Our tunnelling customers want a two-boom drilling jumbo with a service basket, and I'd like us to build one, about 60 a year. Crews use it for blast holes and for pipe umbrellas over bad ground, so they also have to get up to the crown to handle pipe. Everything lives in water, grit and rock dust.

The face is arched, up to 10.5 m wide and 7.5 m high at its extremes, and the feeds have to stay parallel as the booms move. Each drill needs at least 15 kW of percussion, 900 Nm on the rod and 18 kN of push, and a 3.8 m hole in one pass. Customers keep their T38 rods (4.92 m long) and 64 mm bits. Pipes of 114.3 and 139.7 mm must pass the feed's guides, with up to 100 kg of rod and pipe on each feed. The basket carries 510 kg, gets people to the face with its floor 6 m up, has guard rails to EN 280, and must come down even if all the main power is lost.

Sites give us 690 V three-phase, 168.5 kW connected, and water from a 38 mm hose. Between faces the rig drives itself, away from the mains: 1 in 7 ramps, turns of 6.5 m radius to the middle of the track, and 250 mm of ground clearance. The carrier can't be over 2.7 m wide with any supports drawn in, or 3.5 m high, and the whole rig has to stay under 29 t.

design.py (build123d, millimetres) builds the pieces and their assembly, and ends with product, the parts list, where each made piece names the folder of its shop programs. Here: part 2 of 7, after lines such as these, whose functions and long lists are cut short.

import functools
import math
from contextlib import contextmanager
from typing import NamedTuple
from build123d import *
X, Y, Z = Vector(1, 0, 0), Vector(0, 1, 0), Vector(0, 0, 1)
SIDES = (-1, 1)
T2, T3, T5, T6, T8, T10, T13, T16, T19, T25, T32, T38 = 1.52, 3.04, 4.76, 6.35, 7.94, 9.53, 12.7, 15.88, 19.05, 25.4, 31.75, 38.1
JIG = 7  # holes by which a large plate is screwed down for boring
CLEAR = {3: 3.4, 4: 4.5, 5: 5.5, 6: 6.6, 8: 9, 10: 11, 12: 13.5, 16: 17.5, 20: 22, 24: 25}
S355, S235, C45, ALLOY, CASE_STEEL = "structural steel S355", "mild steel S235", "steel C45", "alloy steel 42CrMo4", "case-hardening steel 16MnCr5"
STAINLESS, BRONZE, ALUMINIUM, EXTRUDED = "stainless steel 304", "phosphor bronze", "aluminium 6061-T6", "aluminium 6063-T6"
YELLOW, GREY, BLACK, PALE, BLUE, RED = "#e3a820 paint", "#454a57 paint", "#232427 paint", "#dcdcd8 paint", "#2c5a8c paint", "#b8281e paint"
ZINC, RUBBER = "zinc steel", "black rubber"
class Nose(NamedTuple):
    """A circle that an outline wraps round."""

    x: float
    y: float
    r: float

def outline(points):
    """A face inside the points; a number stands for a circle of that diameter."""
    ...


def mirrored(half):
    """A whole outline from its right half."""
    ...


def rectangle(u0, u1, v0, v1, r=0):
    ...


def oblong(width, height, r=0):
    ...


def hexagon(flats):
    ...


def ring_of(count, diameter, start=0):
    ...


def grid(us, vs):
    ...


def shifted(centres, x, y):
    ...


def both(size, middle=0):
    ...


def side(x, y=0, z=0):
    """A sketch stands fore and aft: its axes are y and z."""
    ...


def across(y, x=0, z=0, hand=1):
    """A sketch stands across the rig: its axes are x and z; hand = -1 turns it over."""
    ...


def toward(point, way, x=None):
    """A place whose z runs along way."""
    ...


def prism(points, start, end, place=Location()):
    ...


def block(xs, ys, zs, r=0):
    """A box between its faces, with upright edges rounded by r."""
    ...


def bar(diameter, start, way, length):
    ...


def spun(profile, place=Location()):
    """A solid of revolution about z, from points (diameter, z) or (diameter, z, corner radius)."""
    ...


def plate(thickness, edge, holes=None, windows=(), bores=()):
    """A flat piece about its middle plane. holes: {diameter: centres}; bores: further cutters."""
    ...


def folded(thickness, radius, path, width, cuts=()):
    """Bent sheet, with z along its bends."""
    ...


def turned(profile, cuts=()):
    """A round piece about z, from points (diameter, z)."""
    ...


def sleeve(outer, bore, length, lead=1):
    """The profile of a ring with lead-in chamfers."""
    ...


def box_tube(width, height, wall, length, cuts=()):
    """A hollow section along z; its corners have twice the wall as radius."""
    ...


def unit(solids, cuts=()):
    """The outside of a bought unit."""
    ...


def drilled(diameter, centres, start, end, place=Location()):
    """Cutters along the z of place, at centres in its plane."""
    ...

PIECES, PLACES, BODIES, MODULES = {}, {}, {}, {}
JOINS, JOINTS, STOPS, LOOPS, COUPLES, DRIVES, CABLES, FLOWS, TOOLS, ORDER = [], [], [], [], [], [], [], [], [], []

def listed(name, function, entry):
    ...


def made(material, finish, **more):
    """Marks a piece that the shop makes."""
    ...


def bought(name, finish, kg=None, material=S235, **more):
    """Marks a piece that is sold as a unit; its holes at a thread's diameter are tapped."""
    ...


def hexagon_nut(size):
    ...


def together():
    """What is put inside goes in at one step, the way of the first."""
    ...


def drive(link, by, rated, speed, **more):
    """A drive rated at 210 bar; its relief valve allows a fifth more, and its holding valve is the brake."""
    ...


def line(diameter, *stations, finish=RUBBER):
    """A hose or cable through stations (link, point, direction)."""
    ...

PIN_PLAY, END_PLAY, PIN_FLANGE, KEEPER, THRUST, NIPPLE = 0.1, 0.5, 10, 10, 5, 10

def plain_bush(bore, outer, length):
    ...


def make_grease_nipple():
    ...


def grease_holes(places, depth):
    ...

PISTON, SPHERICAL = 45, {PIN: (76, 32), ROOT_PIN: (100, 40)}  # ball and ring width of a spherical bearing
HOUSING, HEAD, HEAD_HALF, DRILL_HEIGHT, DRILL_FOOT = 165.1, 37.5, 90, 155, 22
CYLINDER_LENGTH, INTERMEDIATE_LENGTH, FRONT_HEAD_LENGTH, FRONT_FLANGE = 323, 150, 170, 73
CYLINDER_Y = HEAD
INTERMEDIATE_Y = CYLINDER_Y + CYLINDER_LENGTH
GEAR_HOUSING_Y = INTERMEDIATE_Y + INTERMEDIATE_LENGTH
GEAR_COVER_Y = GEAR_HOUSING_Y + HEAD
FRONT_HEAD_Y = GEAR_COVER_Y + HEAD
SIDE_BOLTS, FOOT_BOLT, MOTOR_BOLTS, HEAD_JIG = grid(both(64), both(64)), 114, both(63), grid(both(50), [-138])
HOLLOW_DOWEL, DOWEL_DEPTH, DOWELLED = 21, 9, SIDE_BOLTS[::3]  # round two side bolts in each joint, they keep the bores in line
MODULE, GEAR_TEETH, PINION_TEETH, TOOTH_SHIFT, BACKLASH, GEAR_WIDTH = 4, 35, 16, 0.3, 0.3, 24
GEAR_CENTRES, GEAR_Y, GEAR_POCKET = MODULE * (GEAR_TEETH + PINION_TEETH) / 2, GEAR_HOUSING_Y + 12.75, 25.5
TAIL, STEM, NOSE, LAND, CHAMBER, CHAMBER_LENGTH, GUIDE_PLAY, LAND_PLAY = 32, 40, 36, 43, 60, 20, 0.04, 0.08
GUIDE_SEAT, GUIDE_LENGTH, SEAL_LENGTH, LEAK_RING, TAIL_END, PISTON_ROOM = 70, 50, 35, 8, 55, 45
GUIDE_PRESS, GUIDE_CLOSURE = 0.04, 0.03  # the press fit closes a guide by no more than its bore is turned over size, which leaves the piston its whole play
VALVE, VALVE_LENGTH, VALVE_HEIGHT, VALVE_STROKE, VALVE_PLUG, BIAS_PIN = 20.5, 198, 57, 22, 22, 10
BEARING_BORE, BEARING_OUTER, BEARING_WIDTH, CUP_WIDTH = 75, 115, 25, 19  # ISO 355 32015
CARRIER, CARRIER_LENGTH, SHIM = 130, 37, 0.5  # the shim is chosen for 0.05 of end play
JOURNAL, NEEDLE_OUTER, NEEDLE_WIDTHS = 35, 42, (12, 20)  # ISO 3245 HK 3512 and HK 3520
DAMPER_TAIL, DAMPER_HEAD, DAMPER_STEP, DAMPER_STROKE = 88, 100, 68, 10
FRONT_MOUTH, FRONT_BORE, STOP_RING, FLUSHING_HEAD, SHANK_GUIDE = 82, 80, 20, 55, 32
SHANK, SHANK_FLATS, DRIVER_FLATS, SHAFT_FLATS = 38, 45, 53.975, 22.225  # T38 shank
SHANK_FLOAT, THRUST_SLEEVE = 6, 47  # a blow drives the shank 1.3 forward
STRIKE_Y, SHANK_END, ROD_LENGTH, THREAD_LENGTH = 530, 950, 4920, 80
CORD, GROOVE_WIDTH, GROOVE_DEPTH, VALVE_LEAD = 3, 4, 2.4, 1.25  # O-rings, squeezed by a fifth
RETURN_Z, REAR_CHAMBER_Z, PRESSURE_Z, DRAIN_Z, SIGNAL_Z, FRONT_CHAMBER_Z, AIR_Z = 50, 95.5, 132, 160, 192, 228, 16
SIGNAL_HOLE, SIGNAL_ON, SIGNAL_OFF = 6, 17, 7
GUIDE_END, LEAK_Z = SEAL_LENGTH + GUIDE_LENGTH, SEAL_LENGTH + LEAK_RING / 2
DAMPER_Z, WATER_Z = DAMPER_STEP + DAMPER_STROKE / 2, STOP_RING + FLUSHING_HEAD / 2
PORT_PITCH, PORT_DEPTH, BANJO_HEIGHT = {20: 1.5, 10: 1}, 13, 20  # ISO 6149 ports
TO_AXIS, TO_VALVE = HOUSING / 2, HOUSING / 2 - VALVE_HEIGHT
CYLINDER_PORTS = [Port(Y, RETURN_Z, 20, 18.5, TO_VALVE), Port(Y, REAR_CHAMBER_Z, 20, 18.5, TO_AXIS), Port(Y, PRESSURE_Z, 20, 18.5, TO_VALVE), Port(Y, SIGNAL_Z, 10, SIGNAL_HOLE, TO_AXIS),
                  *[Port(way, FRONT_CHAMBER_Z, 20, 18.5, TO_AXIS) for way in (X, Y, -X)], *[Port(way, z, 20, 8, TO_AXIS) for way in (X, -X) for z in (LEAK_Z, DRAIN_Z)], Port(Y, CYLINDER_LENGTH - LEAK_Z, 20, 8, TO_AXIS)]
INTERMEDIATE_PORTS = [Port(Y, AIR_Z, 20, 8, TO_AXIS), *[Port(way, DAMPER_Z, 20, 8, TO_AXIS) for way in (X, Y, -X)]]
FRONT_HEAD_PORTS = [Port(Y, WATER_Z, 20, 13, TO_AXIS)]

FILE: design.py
def drill_outline(feet):
    foot = [(135, -DRILL_HEIGHT), (135, DRILL_FOOT - DRILL_HEIGHT), (HEAD_HALF, DRILL_FOOT - DRILL_HEIGHT, 9)] if feet else [(60, 3 - DRILL_HEIGHT, 16), (HEAD_HALF, -100, 16)]
    return mirrored([*foot, (HEAD_HALF, HEAD_HALF, 20)])


def foot_holes():
    return [bar(CLEAR[16], (s * FOOT_BOLT, -DRILL_HEIGHT - 1, 0), Y, DRILL_FOOT + 2) for s in SIDES]


def dowel_seats(*faces):
    """Reamed in the mouths of two bolt holes; each ends in the drill's cone."""
    half = [(HOLLOW_DOWEL, DOWEL_DEPTH), (HOLLOW_DOWEL - 0.5, DOWEL_DEPTH), (HOLLOW_DOWEL - 5.5, DOWEL_DEPTH + 1.5), (0, DOWEL_DEPTH + 1.5)]
    return [spun([*((d, -z) for d, z in reversed(half)), *half], Pos(x, y, face)) for face in faces for x, y in DOWELLED]


@made(C45, "blackened steel")
def make_hollow_dowel():
    return turned(sleeve(HOLLOW_DOWEL - 0.04, 16.8, 2 * DOWEL_DEPTH - 1.2, 0.5))


@made(ALLOY, BLACK)
def make_back_head():
    holes = {CLEAR[16]: SIDE_BOLTS, 30: [(0, -GEAR_CENTRES)], 10: grid(MOTOR_BOLTS, [-GEAR_CENTRES - 8]), JIG: HEAD_JIG}
    return plate(HEAD, drill_outline(True), holes, bores=[bar(TAIL + 4, Z * (TAIL_END - PISTON_ROOM - HEAD / 2), Z, HEAD), bar(VALVE + 10, (0, VALVE_HEIGHT, HEAD / 2 - 4), Z, 5), *foot_holes()])


def gear_pocket():
    return (outline(MODULE * (GEAR_TEETH + 4)) + Pos(0, -GEAR_CENTRES) * outline(MODULE * (PINION_TEETH + 4))).faces()[0]


@made(ALLOY, BLACK)
def make_gear_housing():
    pocket = Solid.extrude(Pos(0, 0, HEAD / 2 - GEAR_POCKET) * gear_pocket(), Z * HEAD)
    return plate(HEAD, drill_outline(False), {CLEAR[16]: SIDE_BOLTS, BEARING_OUTER - 12: [(0, 0)], NEEDLE_OUTER: [(0, -GEAR_CENTRES)]}, bores=[pocket, *dowel_seats(*both(HEAD / 2))])


@made(ALLOY, BLACK)
def make_gear_cover():
    seats = [bar(BEARING_OUTER, -Z * HEAD / 2, Z, BEARING_WIDTH + SHIM), bar(NEEDLE_OUTER, (0, -GEAR_CENTRES, -HEAD / 2), Z, NEEDLE_WIDTHS[1])]
    return plate(HEAD, drill_outline(True), {CLEAR[16]: SIDE_BOLTS, 66: [(0, 0)], JIG: HEAD_JIG}, bores=[*seats, *foot_holes(), *dowel_seats(*both(HEAD / 2))])


def lead_in(bore, mouth, way):
    """The slope that eases an O-ring into a bore, which runs on from its mouth toward way."""
    return [(bore + 2, mouth), (bore, mouth + 3 * way)][::way]


CYLINDER_HALF = [*lead_in(GUIDE_SEAT, 0, 1), (GUIDE_SEAT, GUIDE_END), (CHAMBER, GUIDE_END), (CHAMBER, GUIDE_END + CHAMBER_LENGTH), (LAND, GUIDE_END + CHAMBER_LENGTH)]
CYLINDER_BORE = CYLINDER_HALF + [(d, CYLINDER_LENGTH - z) for d, z in reversed(CYLINDER_HALF)]
CARRIER_Z, DAMPER_START = INTERMEDIATE_LENGTH - CARRIER_LENGTH, DAMPER_STEP + DAMPER_STROKE - 40
INTERMEDIATE_BORE = [(STEM + 4, 0), *[(d, DAMPER_START - DAMPER_STROKE - 2) for d in (STEM + 4, DAMPER_TAIL)], *lead_in(DAMPER_TAIL, DAMPER_STEP, -1), (DAMPER_HEAD, DAMPER_STEP),
                     *lead_in(DAMPER_HEAD, CARRIER_Z, -1), (CARRIER, CARRIER_Z), (CARRIER, INTERMEDIATE_LENGTH)]
GUIDE_FLOOR = STOP_RING + FLUSHING_HEAD + SHANK_GUIDE
FRONT_HEAD_BORE = [*lead_in(FRONT_MOUTH, 0, 1), *lead_in(FRONT_BORE, WATER_Z + 9.5, 1), (FRONT_BORE, GUIDE_FLOOR), (SHANK + 4, GUIDE_FLOOR), (SHANK + 4, FRONT_HEAD_LENGTH)]
GUIDE_NIPPLE = toward((0, 62.5, GUIDE_FLOOR + 8), Y)
FRONT_HEAD_NOSE = [(125, FRONT_FLANGE), (125, 125), (95, FRONT_HEAD_LENGTH)]


def drill_housing(bore, ports, cuts=()):
    length = bore[-1][1]
    drillings = [bar(d, p.way * TO_AXIS + Z * p.z, -p.way, depth) for p in ports for d, depth in ((p.thread, PORT_DEPTH), (p.passage, p.depth))]
    with BuildPart() as piece:
        with BuildSketch():
            RectangleRounded(HOUSING, HOUSING, 12)
            with Locations(*SIDE_BOLTS):
                Circle(CLEAR[16] / 2, mode=Mode.SUBTRACT)
        extrude(amount=length)
        for cut in [spun([(0, 0), *bore, (0, length)]), *cuts, *drillings]:
            add(cut, mode=Mode.SUBTRACT)
    return piece.part


def valve_seat(diameter):
    """How deep the valve's bore is at a diameter: it ends in the 118 degree point of its drill, on which the spool stops."""
    return VALVE_LENGTH + (VALVE - 0.5 - diameter) / 2 / math.tan(math.radians(59))


@made(ALLOY, BLACK)
def make_drill_cylinder():
    valve_bore = [(0, 0), (VALVE + 2 * VALVE_LEAD, 0), (VALVE, VALVE_LEAD), (VALVE, VALVE_LENGTH), (VALVE - 0.5, VALVE_LENGTH), (0, valve_seat(0))]
    return drill_housing(CYLINDER_BORE, CYLINDER_PORTS, [spun(valve_bore, Pos(0, VALVE_HEIGHT)), *dowel_seats(CYLINDER_LENGTH)])


@made(ALLOY, BLACK)
def make_drill_intermediate():
    return drill_housing(INTERMEDIATE_BORE, INTERMEDIATE_PORTS, dowel_seats(0, INTERMEDIATE_LENGTH))


@made(ALLOY, BLACK)
def make_front_head():
    return drill_housing(FRONT_HEAD_BORE, FRONT_HEAD_PORTS, [spun([*FRONT_HEAD_NOSE, (300, FRONT_HEAD_LENGTH), (300, FRONT_FLANGE)]), *dowel_seats(0), *grease_holes([GUIDE_NIPPLE], 60)])


@made(CASE_STEEL, "steel")
def make_impact_piston():
    """The guides have half the lands' play, and keep them off the bore."""
    tail, stem, land, length = TAIL - GUIDE_PLAY, STEM - GUIDE_PLAY, LAND - LAND_PLAY, STRIKE_Y - TAIL_END
    edges = DRAIN_Z - 23, DRAIN_Z - 4, SIGNAL_Z - SIGNAL_HOLE / 2 + SIGNAL_OFF, SIGNAL_Z + SIGNAL_HOLE / 2 + SIGNAL_ON, CYLINDER_LENGTH + 20
    rear, groove, groove_end, front, neck = (z + CYLINDER_Y - TAIL_END for z in edges)
    return turned([(0, 0), (tail - 3, 0), (tail, 1.5), (tail, rear - 3), (tail - 1, rear - 3), (tail - 1, rear), (land, rear), (land, groove), (NOSE + 1, groove), (NOSE + 1, groove_end), (land, groove_end), (land, front),
                   (stem - 1, front), (stem - 1, front + 3), (stem, front + 3), (stem, neck), (NOSE, neck + 10), (NOSE, length - 1.5), (NOSE - 3, length), (0, length)])


def ring_groove(diameter, bore, middle):
    """The points of an O-ring's groove in a diameter that runs in a bore."""
    floor = bore - 2 * GROOVE_DEPTH
    return [(diameter, middle - GROOVE_WIDTH / 2), (floor, middle - GROOVE_WIDTH / 2), (floor, middle + GROOVE_WIDTH / 2), (diameter, middle + GROOVE_WIDTH / 2)]


@functools.cache
def o_ring(bore):
    inner = bore - 5

    def make_ring():
        with BuildPart() as piece:
            Torus((inner + CORD) / 2, CORD / 2)
        return piece.part

    return listed(f"O-ring {inner:g}x{CORD}", make_ring, {"bought": f"ORING {inner:g}x{CORD}"})


def with_rings(link, make, place, way, rings):
    """Rolls O-rings, given as (bore, place along z), onto a piece and puts it in."""
    with link.aside(f"{make.title} {len(PLACES.get(make.title, (0, []))[1]) + 1}", way):
        name = link.put(make, place)
        for bore, middle in rings:
            link.at(place).put(o_ring(bore), Pos(0, 0, middle), Z if middle > 25 else -Z)
    return name


def piston_guide(stem):
    """Its end at the seal is relieved inside and out, and cross-drilled to the drain. The seal housing holds it endwise, so a light press is enough."""
    outer, bore, ring = GUIDE_SEAT + GUIDE_PRESS, stem + GUIDE_CLOSURE, GUIDE_LENGTH - LEAK_RING
    profile = [(stem + 2, 0), (outer - 2, 0), (outer, 1), (outer, ring), (CHAMBER, ring), (CHAMBER, GUIDE_LENGTH), (stem + 5, GUIDE_LENGTH), (stem + 5, ring), (bore, ring), (bore, 1)]
    return turned(profile, [bar(4.5, (0, -CHAMBER, ring + LEAK_RING / 2), Y, 2 * CHAMBER)])


def seal_housing(stem):
    outer = GUIDE_SEAT - 0.04
    return turned([(stem + 10, 0), (outer - 2, 0), (outer, 1), *ring_groove(outer, GUIDE_SEAT, SEAL_LENGTH / 2), (outer, SEAL_LENGTH - 1), (outer - 2, SEAL_LENGTH), (stem + 1, SEAL_LENGTH), (stem + 1, 8), (stem + 10, 8)])


@made(BRONZE, "bronze")
def make_front_guide():
    return piston_guide(STEM)


@made(BRONZE, "bronze")
def make_rear_guide():
    return piston_guide(TAIL)


@made(C45, "blackened steel")
def make_front_seal_housing():
    return seal_housing(STEM)


@made(C45, "blackened steel")
def make_rear_seal_housing():
    return seal_housing(TAIL)


def lip_seal(rod):
    """As sold: the rod squeezes its lip by 15% of the section."""
    return turned([(rod + 0.4, 0), (rod + 9, 0), (rod + 10, 0.5), (rod + 10, 7.5), (rod + 9, 8), (rod + 0.4, 8), (rod - 1.5, 5.5), (rod - 1.5, 2.5)])


@bought("rod seal ISO 5597 40 x 50 x 8, NBR 90", RUBBER, material="rubber NBR")
def make_front_rod_seal():
    return lip_seal(STEM)


@bought("rod seal ISO 5597 32 x 42 x 8, NBR 90", RUBBER, material="rubber NBR")
def make_rear_rod_seal():
    return lip_seal(TAIL)


@bought("cup seal 38 x 48 x 8, NBR 90", RUBBER, material="rubber NBR")
def make_cup_seal():
    return lip_seal(SHANK)


SPOOL_Z, BIAS_BORE, SPOOL_LAND = VALVE_PLUG + VALVE_STROKE, 80, VALVE - 0.06
SWITCH, SPOOL_LENGTH = REAR_CHAMBER_Z + 1 - SPOOL_Z, VALVE_LENGTH - SPOOL_Z
SPOOL = [(0, 0), (14, 0), (15, 0.5), (15, SWITCH), (SPOOL_LAND, SWITCH), (SPOOL_LAND, SWITCH + 20), (14, SWITCH + 20), (14, SPOOL_LENGTH - 32), (SPOOL_LAND, SPOOL_LENGTH - 32),
         (SPOOL_LAND, SPOOL_LENGTH - 10), (12, SPOOL_LENGTH - 10), *[(d, valve_seat(max(d, 6)) - SPOOL_Z) for d in (12, 6, 0)]]


@made(ALLOY, "steel")
def make_valve_spool():
    return turned(SPOOL, [bar(BIAS_PIN + 0.02, (0, 0, 0), Z, BIAS_BORE), bar(5, (0, -VALVE, BIAS_BORE - 3), Y, 2 * VALVE)])


@made(ALLOY, "blackened steel")
def make_valve_plug():
    """Its flange lies in the back head; its pin runs in the spool."""
    spigot, pin, tip = VALVE - 0.06, BIAS_PIN - 0.03, SPOOL_Z + 20
    return turned([(0, -3.9), (VALVE + 8, -3.9), (VALVE + 8, 0), (spigot, 0), *ring_groove(spigot, VALVE, VALVE_PLUG / 2), (spigot, VALVE_PLUG), (pin, VALVE_PLUG), (pin, tip - 1), (pin - 2, tip), (0, tip)])


DAMPER_RINGS = [(DAMPER_TAIL, 10), (DAMPER_HEAD, 58)]


@made(ALLOY, "steel")
def make_damper_piston():
    """Oil at feed pressure behind its head (1,770 mm2, 25 kN) carries the feed force through the thrust sleeve to the shank, and takes the recoil."""
    tail, head, face = DAMPER_TAIL - 0.08, DAMPER_HEAD - 0.08, CARRIER_Z - DAMPER_START
    nose, tip = 62, STRIKE_Y - THRUST_SLEEVE - INTERMEDIATE_Y - DAMPER_START - 0.1
    return turned([(STEM + 1, 0), (tail - 3, 0), (tail, 1.5), *ring_groove(tail, *DAMPER_RINGS[0]), (tail, 37), (tail - 1, 37), (tail - 1, 40), (head - 3, 40), (head, 41.5), *ring_groove(head, *DAMPER_RINGS[1]), (head, face),
                   (nose, face), (nose, tip), (STEM + 1, tip)], [bar(4.5, (0, -nose, face + 4), Y, 2 * nose)])


@made(ALLOY, "blackened steel")
def make_bearing_carrier():
    """It holds the rear cup, and leads the damper's force past the bearings into the gear housing."""
    outer, floor = CARRIER - 0.06, CARRIER_LENGTH - BEARING_WIDTH
    return turned([(72, 0), (outer - 2, 0), (outer, 1), (outer, CARRIER_LENGTH - 0.5), (outer - 1, CARRIER_LENGTH), (BEARING_OUTER + 1, CARRIER_LENGTH), (BEARING_OUTER, CARRIER_LENGTH - 0.5), (BEARING_OUTER, floor),
                   (BEARING_OUTER - 12, floor), (BEARING_OUTER - 12, floor - 2), (72, floor - 2)])


@made(BRONZE, "bronze")
def make_thrust_sleeve():
    return unit([prism(hexagon(DRIVER_FLATS), 0, THRUST_SLEEVE)], [bar(NOSE + 2, -Z, Z, THRUST_SLEEVE + 2)])


@made(BRONZE, "bronze")
def make_driver():
    """The wearing piece between the chuck gear and the shank."""
    length = FRONT_HEAD_Y - STRIKE_Y - 0.3
    return unit([prism(hexagon(DRIVER_FLATS), 0, length)], [prism(hexagon(SHANK_FLATS + 0.2), -1, length + 1)])


@made(ALLOY, "blackened steel")
def make_stop_ring():
    return turned(sleeve(FRONT_MOUTH - 0.12, SHANK + 1, STOP_RING))


FLUSHING_RINGS = [(FRONT_MOUTH, 7), (FRONT_BORE, FLUSHING_HEAD - 7)]


@made(STAINLESS, "stainless steel")
def make_flushing_head():
    rear, outer, seat = FRONT_MOUTH - 0.06, FRONT_BORE - 0.06, SHANK + 10
    profile = [(seat, 0), (rear - 2, 0), (rear, 1), *ring_groove(rear, *FLUSHING_RINGS[0]), (rear, 14), (outer - 10, 14), (outer - 10, FLUSHING_HEAD - 14), (outer, FLUSHING_HEAD - 14), *ring_groove(outer, *FLUSHING_RINGS[1]),
               (outer, FLUSHING_HEAD - 1), (outer - 2, FLUSHING_HEAD), (seat, FLUSHING_HEAD), (seat, FLUSHING_HEAD - 8), (SHANK + 6, FLUSHING_HEAD - 8), (SHANK + 6, 8), (seat, 8)]
    return turned(profile, [bar(13, (0, FRONT_BORE, FLUSHING_HEAD / 2), -Y, FRONT_BORE)])


@made(BRONZE, "bronze")
def make_shank_guide():
    return turned(sleeve(FRONT_BORE + GUIDE_PRESS, SHANK + 0.2 + GUIDE_CLOSURE, SHANK_GUIDE))


def gear_teeth(count, shift, start):
    """Involute spur teeth, 20 degrees, as the hob leaves them; a tooth lies on x."""
    pitch, angle = MODULE * count / 2, math.radians(20)
    base, tip, root = pitch * math.cos(angle), pitch + MODULE * (1 + shift), pitch - MODULE * (1.25 - shift)
    involute = lambda r: math.tan(a := math.acos(min(1, base / r))) - a
    half = lambda r: (math.pi / 2 + 2 * shift * math.tan(angle) - BACKLASH / MODULE) / count + involute(pitch) - involute(r)
    foot = max(base, root + 0.3 * MODULE)
    flank = [(root, half(foot) + 0.15 * MODULE / root), *((r, half(r)) for r in (foot + (tip - foot) * k / 4 for k in range(5)))]
    polar = lambda r, a: Vector(r * math.cos(a), r * math.sin(a), start)
    edges = []
    for middle in (math.tau * k / count for k in range(count)):
        up, down = [polar(r, middle - a) for r, a in flank], [polar(r, middle + a) for r, a in reversed(flank)]
        edges += [Edge.make_line(*up[:2]), Edge.make_spline(up[1:]), Edge.make_three_point_arc(up[-1], polar(tip, middle), down[0]), Edge.make_spline(down[:-1]), Edge.make_line(*down[-2:]),
                  Edge.make_line(down[-1], polar(root, middle + math.tau / count - flank[0][1]))]
    return Solid.extrude(Face(Wire(edges)), Z * GEAR_WIDTH)


CHUCK_REAR, CHUCK_FRONT = GEAR_HOUSING_Y - BEARING_WIDTH - GEAR_Y, GEAR_COVER_Y + BEARING_WIDTH - GEAR_Y


def journal(diameter, end, shoulder, collar, relief):
    """From its chamfered end, over a grinding relief, to its shoulder."""
    way = math.copysign(1, shoulder - end)
    return [(diameter - 2, end), (diameter, end + way), (diameter, shoulder - relief * way), (diameter - 1, shoulder - relief * way), (diameter - 1, shoulder), (collar, shoulder)]


CHUCK_HUB = journal(BEARING_BORE + 0.04, CHUCK_REAR + 1, CHUCK_REAR + BEARING_WIDTH, 87, 4), journal(BEARING_BORE + 0.04, CHUCK_FRONT, CHUCK_FRONT - BEARING_WIDTH, 87, 4)
PINION_HUB = journal(JOURNAL - 0.02, GEAR_HOUSING_Y - GEAR_Y + END_PLAY, 0, 50, 2), journal(JOURNAL - 0.02, GEAR_WIDTH + NEEDLE_WIDTHS[1] + END_PLAY, GEAR_WIDTH, 50, 2)


def gear_on_hub(count, shift, hub, flats):
    (rear, front), (low, high) = hub, (end[0][1] for end in hub)
    return unit([gear_teeth(count, shift, 0), spun([(0, low), *rear, *reversed(front), (0, high)])], [prism(hexagon(flats), low - 1, high + 1)])


@made(CASE_STEEL, "steel")
def make_chuck_gear():
    return gear_on_hub(GEAR_TEETH, -TOOTH_SHIFT, CHUCK_HUB, DRIVER_FLATS + 0.15)


@made(CASE_STEEL, "steel")
def make_pinion():
    return gear_on_hub(PINION_TEETH, TOOTH_SHIFT, PINION_HUB, SHAFT_FLATS + 0.15)


@made(ALLOY, "blackened steel")
def make_rotation_shaft():
    return unit([prism(hexagon(SHAFT_FLATS), 0, GEAR_COVER_Y + NEEDLE_WIDTHS[1] + 24)])


@bought("drawn cup needle roller bearing HK 3512", "steel")
def make_rear_needle_bearing():
    return plain_bush(JOURNAL + 0.02, NEEDLE_OUTER, NEEDLE_WIDTHS[0])


@bought("drawn cup needle roller bearing HK 3520", "steel")
def make_front_needle_bearing():
    return plain_bush(JOURNAL + 0.02, NEEDLE_OUTER, NEEDLE_WIDTHS[1])


@bought("tapered roller bearing 32015", "steel")
def make_chuck_bearing_cup():
    outer = BEARING_OUTER + 0.04
    return turned([(99.1, 0), (outer - 2, 0), (outer, 1), (outer, CUP_WIDTH), (105.1, CUP_WIDTH)])


@bought("tapered roller bearing 32015", "steel")
def make_chuck_bearing_cone():
    return turned([(BEARING_BORE, 0.5), (99.16, 0.5), (105, CUP_WIDTH), (105, 22), (92, 22), (92, BEARING_WIDTH), (BEARING_BORE, BEARING_WIDTH)])


@bought("shim ring DIN 988 95 x 115 x 0.5", "steel")
def make_bearing_shim():
    return turned(rectangle(95, BEARING_OUTER - 0.2, 0, SHIM))


ROTATION_MOTOR = "orbital hydraulic motor 160 cc, 210 bar, 480 Nm"


@bought(ROTATION_MOTOR, BLACK, 6.5)
def make_rotation_motor():
    ears = grid(MOTOR_BOLTS, [8])
    return unit([bar(98, (0, 0, 0), Z, 128), prism([Nose(*ears[0], 14), Nose(0, 0, 51), Nose(*ears[1], 14), Nose(0, 0, 51)], 0, 14)], [bar(28.2, -Z, Z, 20), bar(50.2, Z * 4.9, Z, 90.2), *drilled(CLEAR[10], ears, -1, 15)])


@bought(ROTATION_MOTOR, "steel", 1.3)
def make_rotation_rotor():
    return unit([bar(50, Z * 5, Z, 90)], [prism(hexagon(SHAFT_FLATS + 0.1), 0, 24.2)])


def port_thread(size, length=PORT_DEPTH - 1):
    return [{"male": True, "d": size, "pitch": PORT_PITCH[size], "from": [0, 0, 0], "to": [0, 0, -length]}]


@bought("hydraulic diaphragm accumulator 0.3 L, 250 bar, nitrogen, M20 x 1.5", BLACK, 3.5, threads=port_thread(20))
def make_accumulator():
    return turned([(0, 1 - PORT_DEPTH), (20, 1 - PORT_DEPTH), (20, 0), (70, 0), (110, 14), (110, 62, 34), (22, 62), (22, 72), (0, 72)])


@bought("banjo fitting M20 x 1.5 with its seals, 250 bar", ZINC, 0.2, threads=port_thread(20))
def make_banjo():
    return unit([bar(20, (0, 0, 0), -Z, PORT_DEPTH - 1), bar(32, (0, 0, 0), Z, 2 * BANJO_HEIGHT - 4), prism(hexagon(24), 0, 2 * BANJO_HEIGHT + 4)], [bar(14, -Z * PORT_DEPTH, Z, PORT_DEPTH + BANJO_HEIGHT)])


def port_plug(size):
    return unit([bar(size, (0, 0, 0), -Z, 10)], [prism(hexagon(size / 2), -5, 1)])


@bought("sealing plug DIN 906 M20 x 1.5", ZINC, threads=port_thread(20, 10))
def make_port_plug():
    return port_plug(20)


@bought("sealing plug DIN 906 M10 x 1", ZINC, threads=port_thread(10, 10))
def make_signal_plug():
    return port_plug(10)


def make_side_bolt():
    return unit([bar(16, (0, 0, 0), -Z, 700)])


make_side_bolt = listed("Side bolt", make_side_bolt, {"bought": "ROD M16x700"})


def rope_thread(male, start, end):
    return {"male": male, "d": SHANK, "pitch": 15.6, "from": [0, 0, start], "to": [0, 0, end]}


@bought("shank adapter T38", "blackened steel", threads=[rope_thread(True, SHANK_END - STRIKE_Y, SHANK_END - STRIKE_Y - THREAD_LENGTH)])
def make_shank():
    return unit([prism(hexagon(SHANK_FLATS), 0, FRONT_HEAD_Y - STRIKE_Y - SHANK_FLOAT), bar(SHANK, (0, 0, 0), Z, SHANK_END - STRIKE_Y)], [bar(14, Z * (FRONT_HEAD_Y + WATER_Z - STRIKE_Y - 10), Z, 400), bar(11, (0, SHANK, FRONT_HEAD_Y + WATER_Z - STRIKE_Y), -Y, SHANK)])


@bought("coupling sleeve T38", "blackened steel", threads=[rope_thread(False, -THREAD_LENGTH, THREAD_LENGTH)])
def make_coupling():
    return turned([(d, z - THREAD_LENGTH) for d, z in sleeve(55, SHANK, 2 * THREAD_LENGTH, 2)])


@bought("hollow drill rod T38, 16 ft", "blackened steel", threads=[rope_thread(True, 0, THREAD_LENGTH), rope_thread(True, ROD_LENGTH, ROD_LENGTH - THREAD_LENGTH)])
def make_drill_rod():
    return turned(sleeve(SHANK, 14, ROD_LENGTH, 2))


@bought("button bit 64, T38", "#c9a227 paint", threads=[rope_thread(False, -THREAD_LENGTH, 0)])
def make_drill_bit():
    body = spun([(SHANK, -THREAD_LENGTH), (54, -THREAD_LENGTH), (54, 15), (64, 40), (64, 46), (52, 54), (9, 54), (9, 0), (SHANK, 0)])
    return unit([body, *[Solid.make_cone(6, 2.5, 9, Plane((u, v, 51))) for u, v in ring_of(6, 38)]])


def build_rock_drill(name, drill, near):
    """On the cradle's link, about the rod's axis, with its hoses on the side near; gives the drill string's body and the hoses' fittings."""
    ahead, back = (lambda y, z=0: toward((0, y, z), Y, -X)), (lambda y, z=0: toward((0, y, z), -Y, X))
    chuck = drill.hinged(name + " rotation", Location(), Y)
    pinion = drill.hinged(name + " pinion", Pos(0, 0, -GEAR_CENTRES), Y)
    piston = drill.sliding(name + " impact", Location(), Y, (-PISTON_ROOM, 0), holds_by="load")
    string = chuck.sliding(name + " shank", Location(), Y, (0, SHANK_FLOAT), holds_by="load")
    spool = drill.sliding(name + " spool", Location(), Y, (-VALVE_STROKE, 0), holds_by="load")
    damper = drill.sliding(name + " damper", Location(), Y, (-DAMPER_STROKE, 0), holds_by="load")

    def dowels(y):
        with together():
            for u, v in DOWELLED:
                drill.put(make_hollow_dowel, ahead(y - DOWEL_DEPTH + 0.6) * Pos(u, v), Y)

    rear = drill.put(make_back_head, ahead(HEAD / 2))
    with drill.aside(name + " cylinder", Y):
        cylinder = drill.put(make_drill_cylinder, ahead(CYLINDER_Y))
        hammer = piston.put(make_impact_piston, ahead(TAIL_END), Y)
        valve = spool.put(make_valve_spool, ahead(CYLINDER_Y + SPOOL_Z, VALVE_HEIGHT), -Y)
        valve_end = with_rings(drill, make_valve_plug, ahead(CYLINDER_Y, VALVE_HEIGHT), -Y, [(VALVE, VALVE_PLUG / 2)])
        for facing, way, mouth, (guide, seal, holder) in ((ahead, Y, INTERMEDIATE_Y, (make_front_guide, make_front_rod_seal, make_front_seal_housing)),
                                                          (back, -Y, CYLINDER_Y, (make_rear_guide, make_rear_rod_seal, make_rear_seal_housing))):
            drill.put(guide, facing(mouth - way.Y * GUIDE_END), way, press=cylinder)
            drill.put(seal, facing(mouth - way.Y * SEAL_LENGTH), way)
            with_rings(drill, holder, facing(mouth - way.Y * SEAL_LENGTH), way, [(GUIDE_SEAT, SEAL_LENGTH / 2)])
    dowels(INTERMEDIATE_Y)
    middle = drill.put(make_drill_intermediate, ahead(INTERMEDIATE_Y), Y)
    cushion = with_rings(damper, make_damper_piston, ahead(INTERMEDIATE_Y + DAMPER_START), Y, DAMPER_RINGS)
    carrier = drill.put(make_bearing_carrier, ahead(INTERMEDIATE_Y + CARRIER_Z), Y)
    with together():
        drill.put(make_chuck_bearing_cup, ahead(GEAR_HOUSING_Y - BEARING_WIDTH), Y, press=carrier)
        cones = [chuck.put(make_chuck_bearing_cone, ahead(GEAR_HOUSING_Y - BEARING_WIDTH))]
    dowels(GEAR_HOUSING_Y)
    drill.put(make_rear_needle_bearing, ahead(GEAR_HOUSING_Y + 0.3, -GEAR_CENTRES), Y, press=drill.put(make_gear_housing, ahead(GEAR_HOUSING_Y + HEAD / 2), Y))
    gear = chuck.put(make_chuck_gear, ahead(GEAR_Y) * Rot(0, 0, -90), Y, press=cones[0])
    mesh = Rot(0, 0, 90 + 180 / PINION_TEETH)
    small = pinion.put(make_pinion, ahead(GEAR_Y) * mesh, Y)
    pinion.put(make_rotation_shaft, ahead(-24) * mesh, Y)
    with together():
        cup = drill.put(make_chuck_bearing_cup, back(GEAR_COVER_Y + BEARING_WIDTH), Y)
        chuck.put(make_chuck_bearing_cone, back(GEAR_COVER_Y + BEARING_WIDTH), press=gear)
    drill.put(make_bearing_shim, ahead(GEAR_COVER_Y + BEARING_WIDTH), Y)
    dowels(GEAR_COVER_Y)
    with drill.aside(name + " gear cover", Y):
        cover = drill.put(make_gear_cover, ahead(GEAR_COVER_Y + HEAD / 2), press=cup)
        drill.put(make_front_needle_bearing, ahead(GEAR_COVER_Y, -GEAR_CENTRES), -Y, press=cover)
    thrust = chuck.put(make_thrust_sleeve, ahead(STRIKE_Y - THRUST_SLEEVE) * Rot(0, 0, -90), Y)
    chuck.put(make_driver, ahead(STRIKE_Y) * Rot(0, 0, -90), Y)
    shank = string.put(make_shank, ahead(STRIKE_Y) * Rot(0, 0, -90), Y)
    dowels(FRONT_HEAD_Y)
    with drill.aside(name + " front head", Y):
        head = drill.put(make_front_head, ahead(FRONT_HEAD_Y))
        drill.put(make_shank_guide, ahead(FRONT_HEAD_Y + STOP_RING + FLUSHING_HEAD), -Y, press=head)
        drill.put(make_cup_seal, ahead(FRONT_HEAD_Y + STOP_RING + FLUSHING_HEAD - 8), -Y)
        with_rings(drill, make_flushing_head, ahead(FRONT_HEAD_Y + STOP_RING), -Y, FLUSHING_RINGS)
        drill.put(make_cup_seal, ahead(FRONT_HEAD_Y + STOP_RING), -Y)
        ring = drill.put(make_stop_ring, ahead(FRONT_HEAD_Y), -Y)
        drill.at(ahead(FRONT_HEAD_Y) * GUIDE_NIPPLE).put(make_grease_nipple)
    for make, place in ((make_side_bolt, ahead(FRONT_HEAD_Y + FRONT_FLANGE + 20)), (hexagon_nut(16), ahead(FRONT_HEAD_Y + FRONT_FLANGE)), (hexagon_nut(16), back(0))):
        with together():
            for u, v in SIDE_BOLTS:
                drill.at(Pos(u, 0, v) * place).put(make)
    with together():
        motor = drill.put(make_rotation_motor, back(0, -GEAR_CENTRES) * Rot(0, 0, 180), -Y), pinion.put(make_rotation_rotor, back(0) * mesh.inverse())
    drill.bolts(10, 25, back(-14, -GEAR_CENTRES - 8), grid(MOTOR_BOLTS, [0]))
    port = lambda way, y: toward(Y * y + way * TO_AXIS, way)
    fittings = {"pressure": (near, CYLINDER_Y + FRONT_CHAMBER_Z), "link from": (Z, CYLINDER_Y + FRONT_CHAMBER_Z), "link to": (Z, CYLINDER_Y + PRESSURE_Z), "return": (Z, CYLINDER_Y + RETURN_Z),
                "drain": (near, CYLINDER_Y + DRAIN_Z), "rear leak": (near, CYLINDER_Y + LEAK_Z), "front leak": (Z, INTERMEDIATE_Y - LEAK_Z),
                "air": (Z, INTERMEDIATE_Y + AIR_Z), "damper": (Z, INTERMEDIATE_Y + DAMPER_Z), "water": (Z, FRONT_HEAD_Y + WATER_Z)}
    for make, places in ((make_port_plug, [(Z, CYLINDER_Y + REAR_CHAMBER_Z), (-near, CYLINDER_Y + DRAIN_Z), (-near, CYLINDER_Y + LEAK_Z)]), (make_signal_plug, [(Z, CYLINDER_Y + SIGNAL_Z)]), (make_banjo, fittings.values()),
                         (make_accumulator, [(-near, CYLINDER_Y + FRONT_CHAMBER_Z), (X, INTERMEDIATE_Y + DAMPER_Z), (-X, INTERMEDIATE_Y + DAMPER_Z)])):
        for way, y in places:
            drill.put(make, port(way, y), way)
    ends = {use: Y * y + way * (TO_AXIS + BANJO_HEIGHT) for use, (way, y) in fittings.items()}
    line(19, (drill, ends["link from"] - Y * 16, -Y), (drill, ends["link to"] + Y * 16, -Y), finish=ZINC)
    line(8, (drill, ends["drain"] - Y * 16, -Y), (drill, ends["rear leak"] + Y * 16, -Y), finish=ZINC)
    line(8, (drill, ends["front leak"] + near * 16, near), (drill, ends["front leak"] + near * 88 - Z * 10, near - Z), (drill, ends["drain"] + Vector(0, 60, 52), -Y), (drill, ends["drain"] + Z * 16, -Z), finish=ZINC)
    STOPS.extend({"joint": link.name, "at": at, "between": pair} for link, at, pair in (
        (spool, -VALVE_STROKE, [valve, valve_end]), (spool, 0, [valve, cylinder]), (damper, -DAMPER_STROKE, [cushion, middle]), (damper, 0, [cushion, carrier]),
        (piston, -PISTON_ROOM, [hammer, rear]), (piston, 0, [hammer, shank]), (string, 0, [shank, thrust]), (string, SHANK_FLOAT, [shank, ring])))
    COUPLES.append({"follows": pinion.name, "drive": chuck.name, "ratio": -GEAR_TEETH / PINION_TEETH, "between": [small, gear]})
    drive(chuck, motor, 1000, 1260, brake=False)
    return string, ends


# ---------------------------------------------------------------- Feed

BEAM_LENGTH, FEED_STROKE, EXTENSION_STROKE = 6000, 4200, 1800
BEAM_HALF, CHANNEL_HALF, WALL_X, CHANNEL_FLOOR = 110, 62, 76, -39
RAIL_TIP, RAIL_Z, RAIL_FACE, STRIP_LIP, STRIP_LENGTHS = 120, 76, 32, 11, 3
END_BOLTS = grid(both(86), both(RAIL_Z))
SLIDE_LENGTH, SLIDE_HALF, SLIDE_BACK, SLIDE_BOLT, SLIDE_PLAY = 230, 40, 58, 42, 0.25  # the holders' bolt holes let the play be set
DECK_Z = RAIL_Z + SLIDE_HALF
CARRIAGE_HALF, ROD_Z = RAIL_TIP + SLIDE_BACK, DECK_Z + T19 + DRILL_HEIGHT
DRUM_Y, DRILL_Y, CRADLE_Y, CRADLE_SLIDES, GUIDE_Y, BRACKET_Y, BULKHEAD_Y = 170, 470, 800, both(290), 3770, 1000, 2650
FEED_RAM_Z, SHEAVE_PITCH, SHEAVE_X, SHEAVE_WIDTH, SHEAVE_STUB, ROPE = 38, 130, 23, 20, 60, 10

SADDLE_BOLTS, BRACKET_BOLTS, BULKHEAD_BOLTS, BULKHEAD_Z = grid([0], both(75)), grid(both(30), (*both(88), *both(148))), both(35), 5
BRACKET_LENGTH, BRACKET_DOWELS, CELL_FLOOR = 350, grid([0], both(118)), 13
DRUM_DIAMETER, DRUM_HEIGHT, DRUM_AXLE, DRUM_RISE = 300, 190, 50, 12
GUIDE_BORE, GUIDE_BOLTS, GUIDE_COLLAR, STINGER = 145, ring_of(3, 176, 90), 15, 320  # passes casing of 139.7
ENCODER_AT, ENCODER_BOLTS, FEED_PORTS = (25, -62), grid(both(28), [-48]), grid(both(38), [32])
ANCHOR_Y, ANCHOR_BOLTS, ANCHOR_DOWELS, ANCHOR_DOWEL = -200, grid([0], both(24)), grid([0], both(60)), 16
ROPE_X, ROPE_STUD, TERMINAL, TENSIONER, TAKE_UP = SHEAVE_X + SHEAVE_WIDTH / 2, 12, 58, 140, 80
ANCHOR_LENGTH, STOP_LENGTH = 156, 194
STOP_BOLTS = grid((22, STOP_LENGTH - 22), [BULKHEAD_Z])
BRACKET_HOLES = {CLEAR[16]: BRACKET_BOLTS, ANCHOR_DOWEL - 0.03: BRACKET_DOWELS}
WIRE_Z, WIRE_EYE_Y, WIRE_SPOUT = -15, DRUM_Y - 70, 14  # the depth encoder's wire runs along the floor of the beam's channel
STOP_Y = CRADLE_Y + ANCHOR_Y + ANCHOR_LENGTH / 2 + FEED_STROKE


def beam_section():
    def rail(z):
        root, crest, flat = RAIL_TIP - RAIL_FACE, RAIL_FACE, 1.5
        undercut = crest - (root - WALL_X)
        return [(WALL_X, z - undercut), (root - flat, z - crest + flat), (root + flat, z - crest + flat), (RAIL_TIP - flat, z - flat), (RAIL_TIP - flat, z + flat),
                (root + flat, z + crest - flat), (root - flat, z + crest - flat), (WALL_X, z + undercut)]

    return mirrored([(WALL_X, -BEAM_HALF), *rail(-RAIL_Z), *rail(RAIL_Z), (WALL_X, BEAM_HALF - 4), (CHANNEL_HALF, BEAM_HALF - 4), (CHANNEL_HALF, CHANNEL_FLOOR)])


@made(EXTRUDED, "aluminium")
def make_feed_beam():
    section, void = outline(beam_section()), outline(mirrored([(52, CELL_FLOOR - BEAM_HALF), (CHANNEL_HALF, 23 - BEAM_HALF), (CHANNEL_HALF, CHANNEL_FLOOR - 19), (52, CHANNEL_FLOOR - 9)]))
    with BuildPart() as piece:
        with BuildSketch():
            add(section)
            add(void, mode=Mode.SUBTRACT)
        extrude(amount=BEAM_LENGTH)
        add([*drilled(16, END_BOLTS, 0, 40), *drilled(16, END_BOLTS, BEAM_LENGTH - 40, BEAM_LENGTH)], mode=Mode.SUBTRACT)
        add([bar(d, (x, -BEAM_HALF, BRACKET_Y + y), Y, CELL_FLOOR + 1) for d, centres in BRACKET_HOLES.items() for x, y in centres], mode=Mode.SUBTRACT)
        add([bar(10, (-WALL_X, BULKHEAD_Z, BULKHEAD_Y + y), X, 2 * WALL_X) for y in BULKHEAD_BOLTS], mode=Mode.SUBTRACT)
        add([bar(CLEAR[12], (-WALL_X, z, STOP_Y + y), X, WALL_X) for y, z in STOP_BOLTS], mode=Mode.SUBTRACT)
    return piece.part


@made(STAINLESS, "stainless steel")
def make_guide_strip():
    lip, gap = STRIP_LIP / math.sqrt(2), 0.04
    path = [(-RAIL_FACE - lip, RAIL_FACE - lip + gap), (-RAIL_FACE, RAIL_FACE + gap), (gap, 0), (-RAIL_FACE, -RAIL_FACE - gap), (-RAIL_FACE - lip, lip - RAIL_FACE - gap)]
    return folded(T2, 2, path, BEAM_LENGTH / STRIP_LENGTHS - 0.1)


PAD_V = T2 * math.sqrt(2) + SLIDE_PLAY
PAD_DOWELS, DOWEL = grid([PAD_V + 13], both(25)), 8
PAD_KEY = [(PAD_V - 17, -28.5), (PAD_V + 6, -5.5), (PAD_V + 20, -11), (PAD_V + 20, 11), (PAD_V + 6, 5.5), (PAD_V - 17, 28.5)]


def dowel_holes(diameter):
    return [bar(diameter, (x, -SLIDE_HALF, z), Y, 2 * SLIDE_HALF) for x, z in PAD_DOWELS]


@functools.cache
def dowel(name, diameter, length):
    def make_dowel():
        return unit([bar(diameter, (0, 0, 0), Z, length)])

    return listed(name, make_dowel, {"bought": f"ISO2338 {diameter}x{length}"})


@made("TPU", "#c8402a plastic")
def make_slide_pad():
    return unit([prism([*PAD_KEY, (PAD_V - 22.75, 22.75), (PAD_V - 3, 3), (PAD_V + 1, 0), (PAD_V - 3, -3), (PAD_V - 22.75, -22.75)], -SLIDE_LENGTH / 2, SLIDE_LENGTH / 2)], dowel_holes(DOWEL + 0.1))


@made(EXTRUDED, "aluminium")
def make_slide_holder():
    section = [*PAD_KEY, (PAD_V - 17, 34), (PAD_V - 11, SLIDE_HALF), (SLIDE_BACK, SLIDE_HALF), (SLIDE_BACK, -SLIDE_HALF), (PAD_V - 11, -SLIDE_HALF), (PAD_V - 17, -34)]
    return unit([prism(section, -SLIDE_LENGTH / 2, SLIDE_LENGTH / 2)], [bar(CLEAR[16], (SLIDE_BOLT, -SLIDE_HALF, z), Y, 2 * SLIDE_HALF) for z in both(65)] + dowel_holes(DOWEL - 0.03))


def slide_bolts(*stations):
    return [(s * (RAIL_TIP + SLIDE_BOLT), y) for s in SIDES for station in stations for y in both(65, station)]


def fit_slides(link, stations, rail):
    """Pads in their holders on the upper (1) or lower (-1) rails, in the beam's frame."""
    for s in SIDES:
        for y in stations:
            place = across(y, s * RAIL_TIP, rail * RAIL_Z, s)
            with link.aside(f"slide {len(PLACES.get('Slide pad', (0, []))[1]) + 1}", X * s):
                holder = link.put(make_slide_holder, place)
                link.put(make_slide_pad, place, Y)
                with together():
                    for x, z in PAD_DOWELS:
                        link.at(place).put(dowel("Pad dowel", DOWEL, 2 * SLIDE_HALF), toward((x, -SLIDE_HALF, z), Y), Y, press=holder)
    link.bolts(16, 100, toward(Z * rail * (RAIL_Z - SLIDE_HALF), -Z * rail, -X * rail), slide_bolts(*stations))


def anchor_holes(y):
    return {CLEAR[16]: shifted(ANCHOR_BOLTS, 0, y), ANCHOR_DOWEL - 0.03: shifted(ANCHOR_DOWELS, 0, y)}


@made(ALUMINIUM, "aluminium")
def make_cradle():
    feet = grid(both(FOOT_BOLT), [DRILL_Y - CRADLE_Y + y + HEAD / 2 for y in (0, GEAR_COVER_Y)])
    edge = mirrored([(CARRIAGE_HALF, -415, 15), (CARRIAGE_HALF, -160, 20), (140, -110, 30), (140, 110, 30), (CARRIAGE_HALF, 160, 20), (CARRIAGE_HALF, 415, 15)])
    return plate(T19, edge, {16: slide_bolts(*CRADLE_SLIDES) + feet} | anchor_holes(ANCHOR_Y))


@made(S355, ZINC)
def make_rope_anchor():
    """Two dowels take the ropes' pull and its couple; two through bolts clamp."""
    return plate(T25, oblong(116, ANCHOR_LENGTH, 3), anchor_holes(0), bores=[bar(ROPE_STUD, (s * ROPE_X, -s * ANCHOR_LENGTH / 2, 0), Y * s, 25) for s in SIDES])


@made(S355, ZINC)
def make_cradle_stop():
    return plate(T16, [(0, -18, 5), (STOP_LENGTH, -18, 5), (STOP_LENGTH, 30, 10), (40, BEAM_HALF - 4, 10), (0, BEAM_HALF - 4)], {12: STOP_BOLTS})


@made(S355, GREY)
def make_carriage_plate():
    return plate(T19, oblong(2 * CARRIAGE_HALF, SLIDE_LENGTH + 20, 15), {16: slide_bolts(0), CLEAR[16]: SADDLE_BOLTS})


AXLE_TOP = DRUM_RISE + DRUM_HEIGHT + END_PLAY
DRUM_AXLE_PROFILE = [(0, 0), (90, 0), (90, DRUM_RISE), (DRUM_AXLE - 0.2, DRUM_RISE), (DRUM_AXLE - 0.2, AXLE_TOP - 1.5), (DRUM_AXLE - 3, AXLE_TOP), (0, AXLE_TOP)]


@made(S355, GREY)
def make_drum_axle():
    return turned(DRUM_AXLE_PROFILE, [bar(8, Z * AXLE_TOP, -Z, 25)])


DRUM_GROOVES, AIR_HOSE = [14 + 42 * k for k in range(4)], 10
HOSE_ZS = [DECK_Z + T19 + DRUM_RISE + groove + 17 for groove in DRUM_GROOVES]


@made("PA6", "#e8e4d8 plastic")
def make_hose_drum():
    grooves = [point for z in DRUM_GROOVES for point in ((DRUM_DIAMETER, z), (DRUM_DIAMETER - 50, z), (DRUM_DIAMETER - 50, z + 34), (DRUM_DIAMETER, z + 34))]
    return turned([(DRUM_AXLE, 0), (DRUM_DIAMETER - 4, 0), (DRUM_DIAMETER, 2), *grooves, (DRUM_DIAMETER, DRUM_HEIGHT - 2), (DRUM_DIAMETER - 4, DRUM_HEIGHT), (DRUM_AXLE, DRUM_HEIGHT)])


@made(S355, ZINC)
def make_sheave_cap():
    return plate(T5, SHEAVE_STUB + 10, {CLEAR[8]: [(0, 0)]})


SHEAVE_RIM, SHEAVE_ROOT, ROPE_SEAT = SHEAVE_PITCH + ROPE - 2, SHEAVE_PITCH - ROPE, 0.53 * ROPE  # the groove's radius is that of ISO 16625
SHEAVE_BLANK = [(SHEAVE_STUB + 0.1, 0), (SHEAVE_RIM - 2, 0), (SHEAVE_RIM, 1), (SHEAVE_RIM, SHEAVE_WIDTH - 1), (SHEAVE_RIM - 2, SHEAVE_WIDTH), (SHEAVE_STUB + 0.1, SHEAVE_WIDTH)]


@made(BRONZE, "bronze")
def make_sheave():
    near, far = both(ROPE_SEAT, SHEAVE_WIDTH / 2)
    groove = outline([(SHEAVE_RIM / 2 + 1, near), (SHEAVE_RIM / 2 + 1, far), Nose(SHEAVE_ROOT / 2 + ROPE_SEAT, SHEAVE_WIDTH / 2, ROPE_SEAT)])
    return turned(SHEAVE_BLANK, [revolve(Plane.XZ * groove, Axis.Z)])


FEED_RAM = "hydraulic feed cylinder 63/40 x 2100, 140 bar, ported through its rod, with two saddles, greased sheave stubs and an eye for a draw wire"
FEED_PISTON_Y = DRUM_Y + 140 + FEED_STROKE / 2


@bought(FEED_RAM, BLACK, 53)
def make_feed_barrel():
    end = FEED_PISTON_Y + PISTON
    solids = [bar(76, Y * (DRUM_Y + 100), Y, end - DRUM_Y - 70), bar(42, Y * (end + 10), Y, GUIDE_Y - end - 50)]
    cuts = [bar(63, Y * (DRUM_Y + 140), Y, FEED_STROKE / 2 + PISTON), bar(40.2, (0, 0, 0), Y, end), bar(12, (-4, WIRE_EYE_Y, WIRE_Z - FEED_RAM_Z), X, 8)]
    solids.append(prism([(WIRE_EYE_Y - 25, -34), Nose(WIRE_EYE_Y, WIRE_Z - FEED_RAM_Z, 14), (WIRE_EYE_Y + 25, -34)], -3, 3, side(0)))
    for s, y in ((1, DRUM_Y), (-1, GUIDE_Y)):
        stub = SHEAVE_X + SHEAVE_WIDTH + END_PLAY
        solids += [block(both(SHEAVE_X - END_PLAY), both(105, y), (-35, DECK_Z - FEED_RAM_Z)), bar(SHEAVE_STUB, Y * y, X * s, stub)]
        cuts += [bar(8, (s * stub, y, 0), -X * s, 18), *drilled(16, [(u, y + v) for u, v in SADDLE_BOLTS], 48, 80)]
    return unit(solids, cuts)


@bought(FEED_RAM, "chrome", 20)
def make_feed_rod():
    head = [block(both(54), (0, 45), (-22, 48)), *drilled(18, FEED_PORTS, -1, 45, across(0))]
    return unit([*head, bar(40, (0, 0, 0), Y, FEED_PISTON_Y + 5), bar(62.8, Y * FEED_PISTON_Y, Y, PISTON)], [bar(20, (0, 0, 0), Y, 42)])


@made(ALUMINIUM, "aluminium")
def make_rear_plate():
    holes = {CLEAR[16]: END_BOLTS, CLEAR[20]: shifted([(0, 0), *FEED_PORTS], 0, FEED_RAM_Z), 8: shifted(ENCODER_BOLTS, *ENCODER_AT), CLEAR[ROPE_STUD]: [(-ROPE_X, FEED_RAM_Z - SHEAVE_PITCH / 2)]}
    return plate(T19, mirrored([(150, -125, 20), (150, -25, 20), (125, 15, 30), (125, 114, 20)]), holes | {WIRE_SPOUT + 1: [(0, WIRE_Z)]})


@bought("draw-wire encoder, 2,500 mm, 24 V, 10 pulses a millimetre, IP67", PALE, 1.8)
def make_depth_encoder():
    x, z = -ENCODER_AT[0], WIRE_Z - ENCODER_AT[1]
    spout = [prism([Nose(0, 0, 26), Nose(x, z, 11)], 0, 44), bar(WIRE_SPOUT, (x, z, 1), -Z, T19 + 9)]
    return unit([block(both(40), (-60, 38), (0, 6), 8), bar(70, (0, 0, 0), Z, 60), *spout], [*drilled(CLEAR[8], ENCODER_BOLTS, -1, 7), bar(2.5, (x, z, 10), -Z, 50)])


@made(S355, GREY)
def make_middle_guide():
    return plate(T25, [(-130, -DRILL_HEIGHT), (130, -DRILL_HEIGHT), Nose(0, 0, 104)], {GUIDE_BORE: [(0, 0)], 8: GUIDE_BOLTS})


@made(S355, GREY)
def make_nose_plate():
    holes = {CLEAR[16]: END_BOLTS, GUIDE_BORE: [(0, ROD_Z)], 8: shifted(GUIDE_BOLTS, 0, ROD_Z), CLEAR[ROPE_STUD]: [(ROPE_X, FEED_RAM_Z - SHEAVE_PITCH / 2)]}
    return plate(T25, [(-125, -120, 20), (125, -120, 20), Nose(0, ROD_Z, 105)], holes)


@made(S355, GREY)
def make_stinger():
    return box_tube(101.6, 101.6, T10, STINGER)


@made(S355, GREY)
def make_stinger_plate():
    return plate(T19, 170, {16: [(0, 0)]})


@bought("rubber buffer 160 x 55 with M16 stud", RUBBER, 2.2, "rubber NR", threads=[{"male": True, "d": 16, "pitch": 2, "from": [0, 0, 0], "to": [0, 0, -18]}])
def make_nose_pad():
    return turned([(0, -18), (16, -18), (16, 0), (160, 0), (150, 55, 12), (0, 55)])


@made("PA6", "#d8b020 plastic")
def make_guide_bush():
    seat, top = GUIDE_BORE - 0.6, 45 + GUIDE_COLLAR
    return turned([(SHANK + 3, 0), (seat - 4, 0), (seat, 2), (seat, 45), (200, 45), (200, top - 2), (196, top), (SHANK + 19, top), (SHANK + 3, top - 8)], drilled(CLEAR[8], GUIDE_BOLTS, 44, top + 1))


def fit_guide_bush(link, face):
    place = toward((0, face - 45, ROD_Z), Y, -X)
    link.put(make_guide_bush, place, Y)
    link.bolts(8, 25, place * Pos(0, 0, 45 + GUIDE_COLLAR), GUIDE_BOLTS)


@bought("swaged stud terminal M12 for 10 mm wire rope, with lock nut", ZINC, 0.1, threads=[{"male": True, "d": ROPE_STUD, "pitch": 1.75, "from": [0, 0, 0], "to": [0, 0, -18]}])
def make_rope_terminal():
    return unit([bar(ROPE_STUD, -Z * 18, Z, 30), prism(hexagon(18), 0, 8), bar(16, Z * 12, Z, TERMINAL - 12)])


@bought("swaged tensioning stud M12 x 140 for 10 mm wire rope", ZINC, 0.2, threads=[{"male": True, "d": ROPE_STUD, "pitch": 1.75, "from": [0, 0, TAKE_UP + 14], "to": [0, 0, -46]}])
def make_tension_stud():
    return turned([(0, -46), (ROPE_STUD, -46), (ROPE_STUD, TAKE_UP + 14), (16, TAKE_UP + 14), (16, TENSIONER), (0, TENSIONER)])


def fit_tension_stud(wall, thickness):
    """Through an end plate, between two nuts; z runs from its inner face toward the rope."""
    with wall.aside(f"tension stud {len(PLACES.get('Tension stud', (0, []))[1]) + 1}"):
        wall.put(make_tension_stud)
        wall.put(hexagon_nut(ROPE_STUD), way=[-Z * 70])
    wall.at(Pos(0, 0, -thickness) * Rot(180, 0, 0)).put(hexagon_nut(ROPE_STUD))


@made(S355, GREY)
def make_extension_bracket():
    """Eight bolts clamp the beam's floor between it and the nut plate, and grip with 110 kN; two dowels keep it from creeping."""
    return plate(T19, oblong(160, BRACKET_LENGTH, 12), BRACKET_HOLES)


@made(S355, ZINC)
def make_nut_plate():
    return plate(T19, oblong(100, BRACKET_LENGTH, 12), {16: BRACKET_BOLTS, ANCHOR_DOWEL - 0.03: BRACKET_DOWELS})


@made(S235, YELLOW)
def make_hose_bulkhead():
    holes = [*drilled(CLEAR[10], [(BULKHEAD_Z, y) for y in BULKHEAD_BOLTS], -1, T6 + 1, side(0)), *drilled(34, grid(HOSE_ZS, [0]), 100, 200, side(0))]
    return folded(T6, 10, [(0, 28), (0, -24), (150, -24), (150, HOSE_ZS[-1] + 32)], 120, holes)
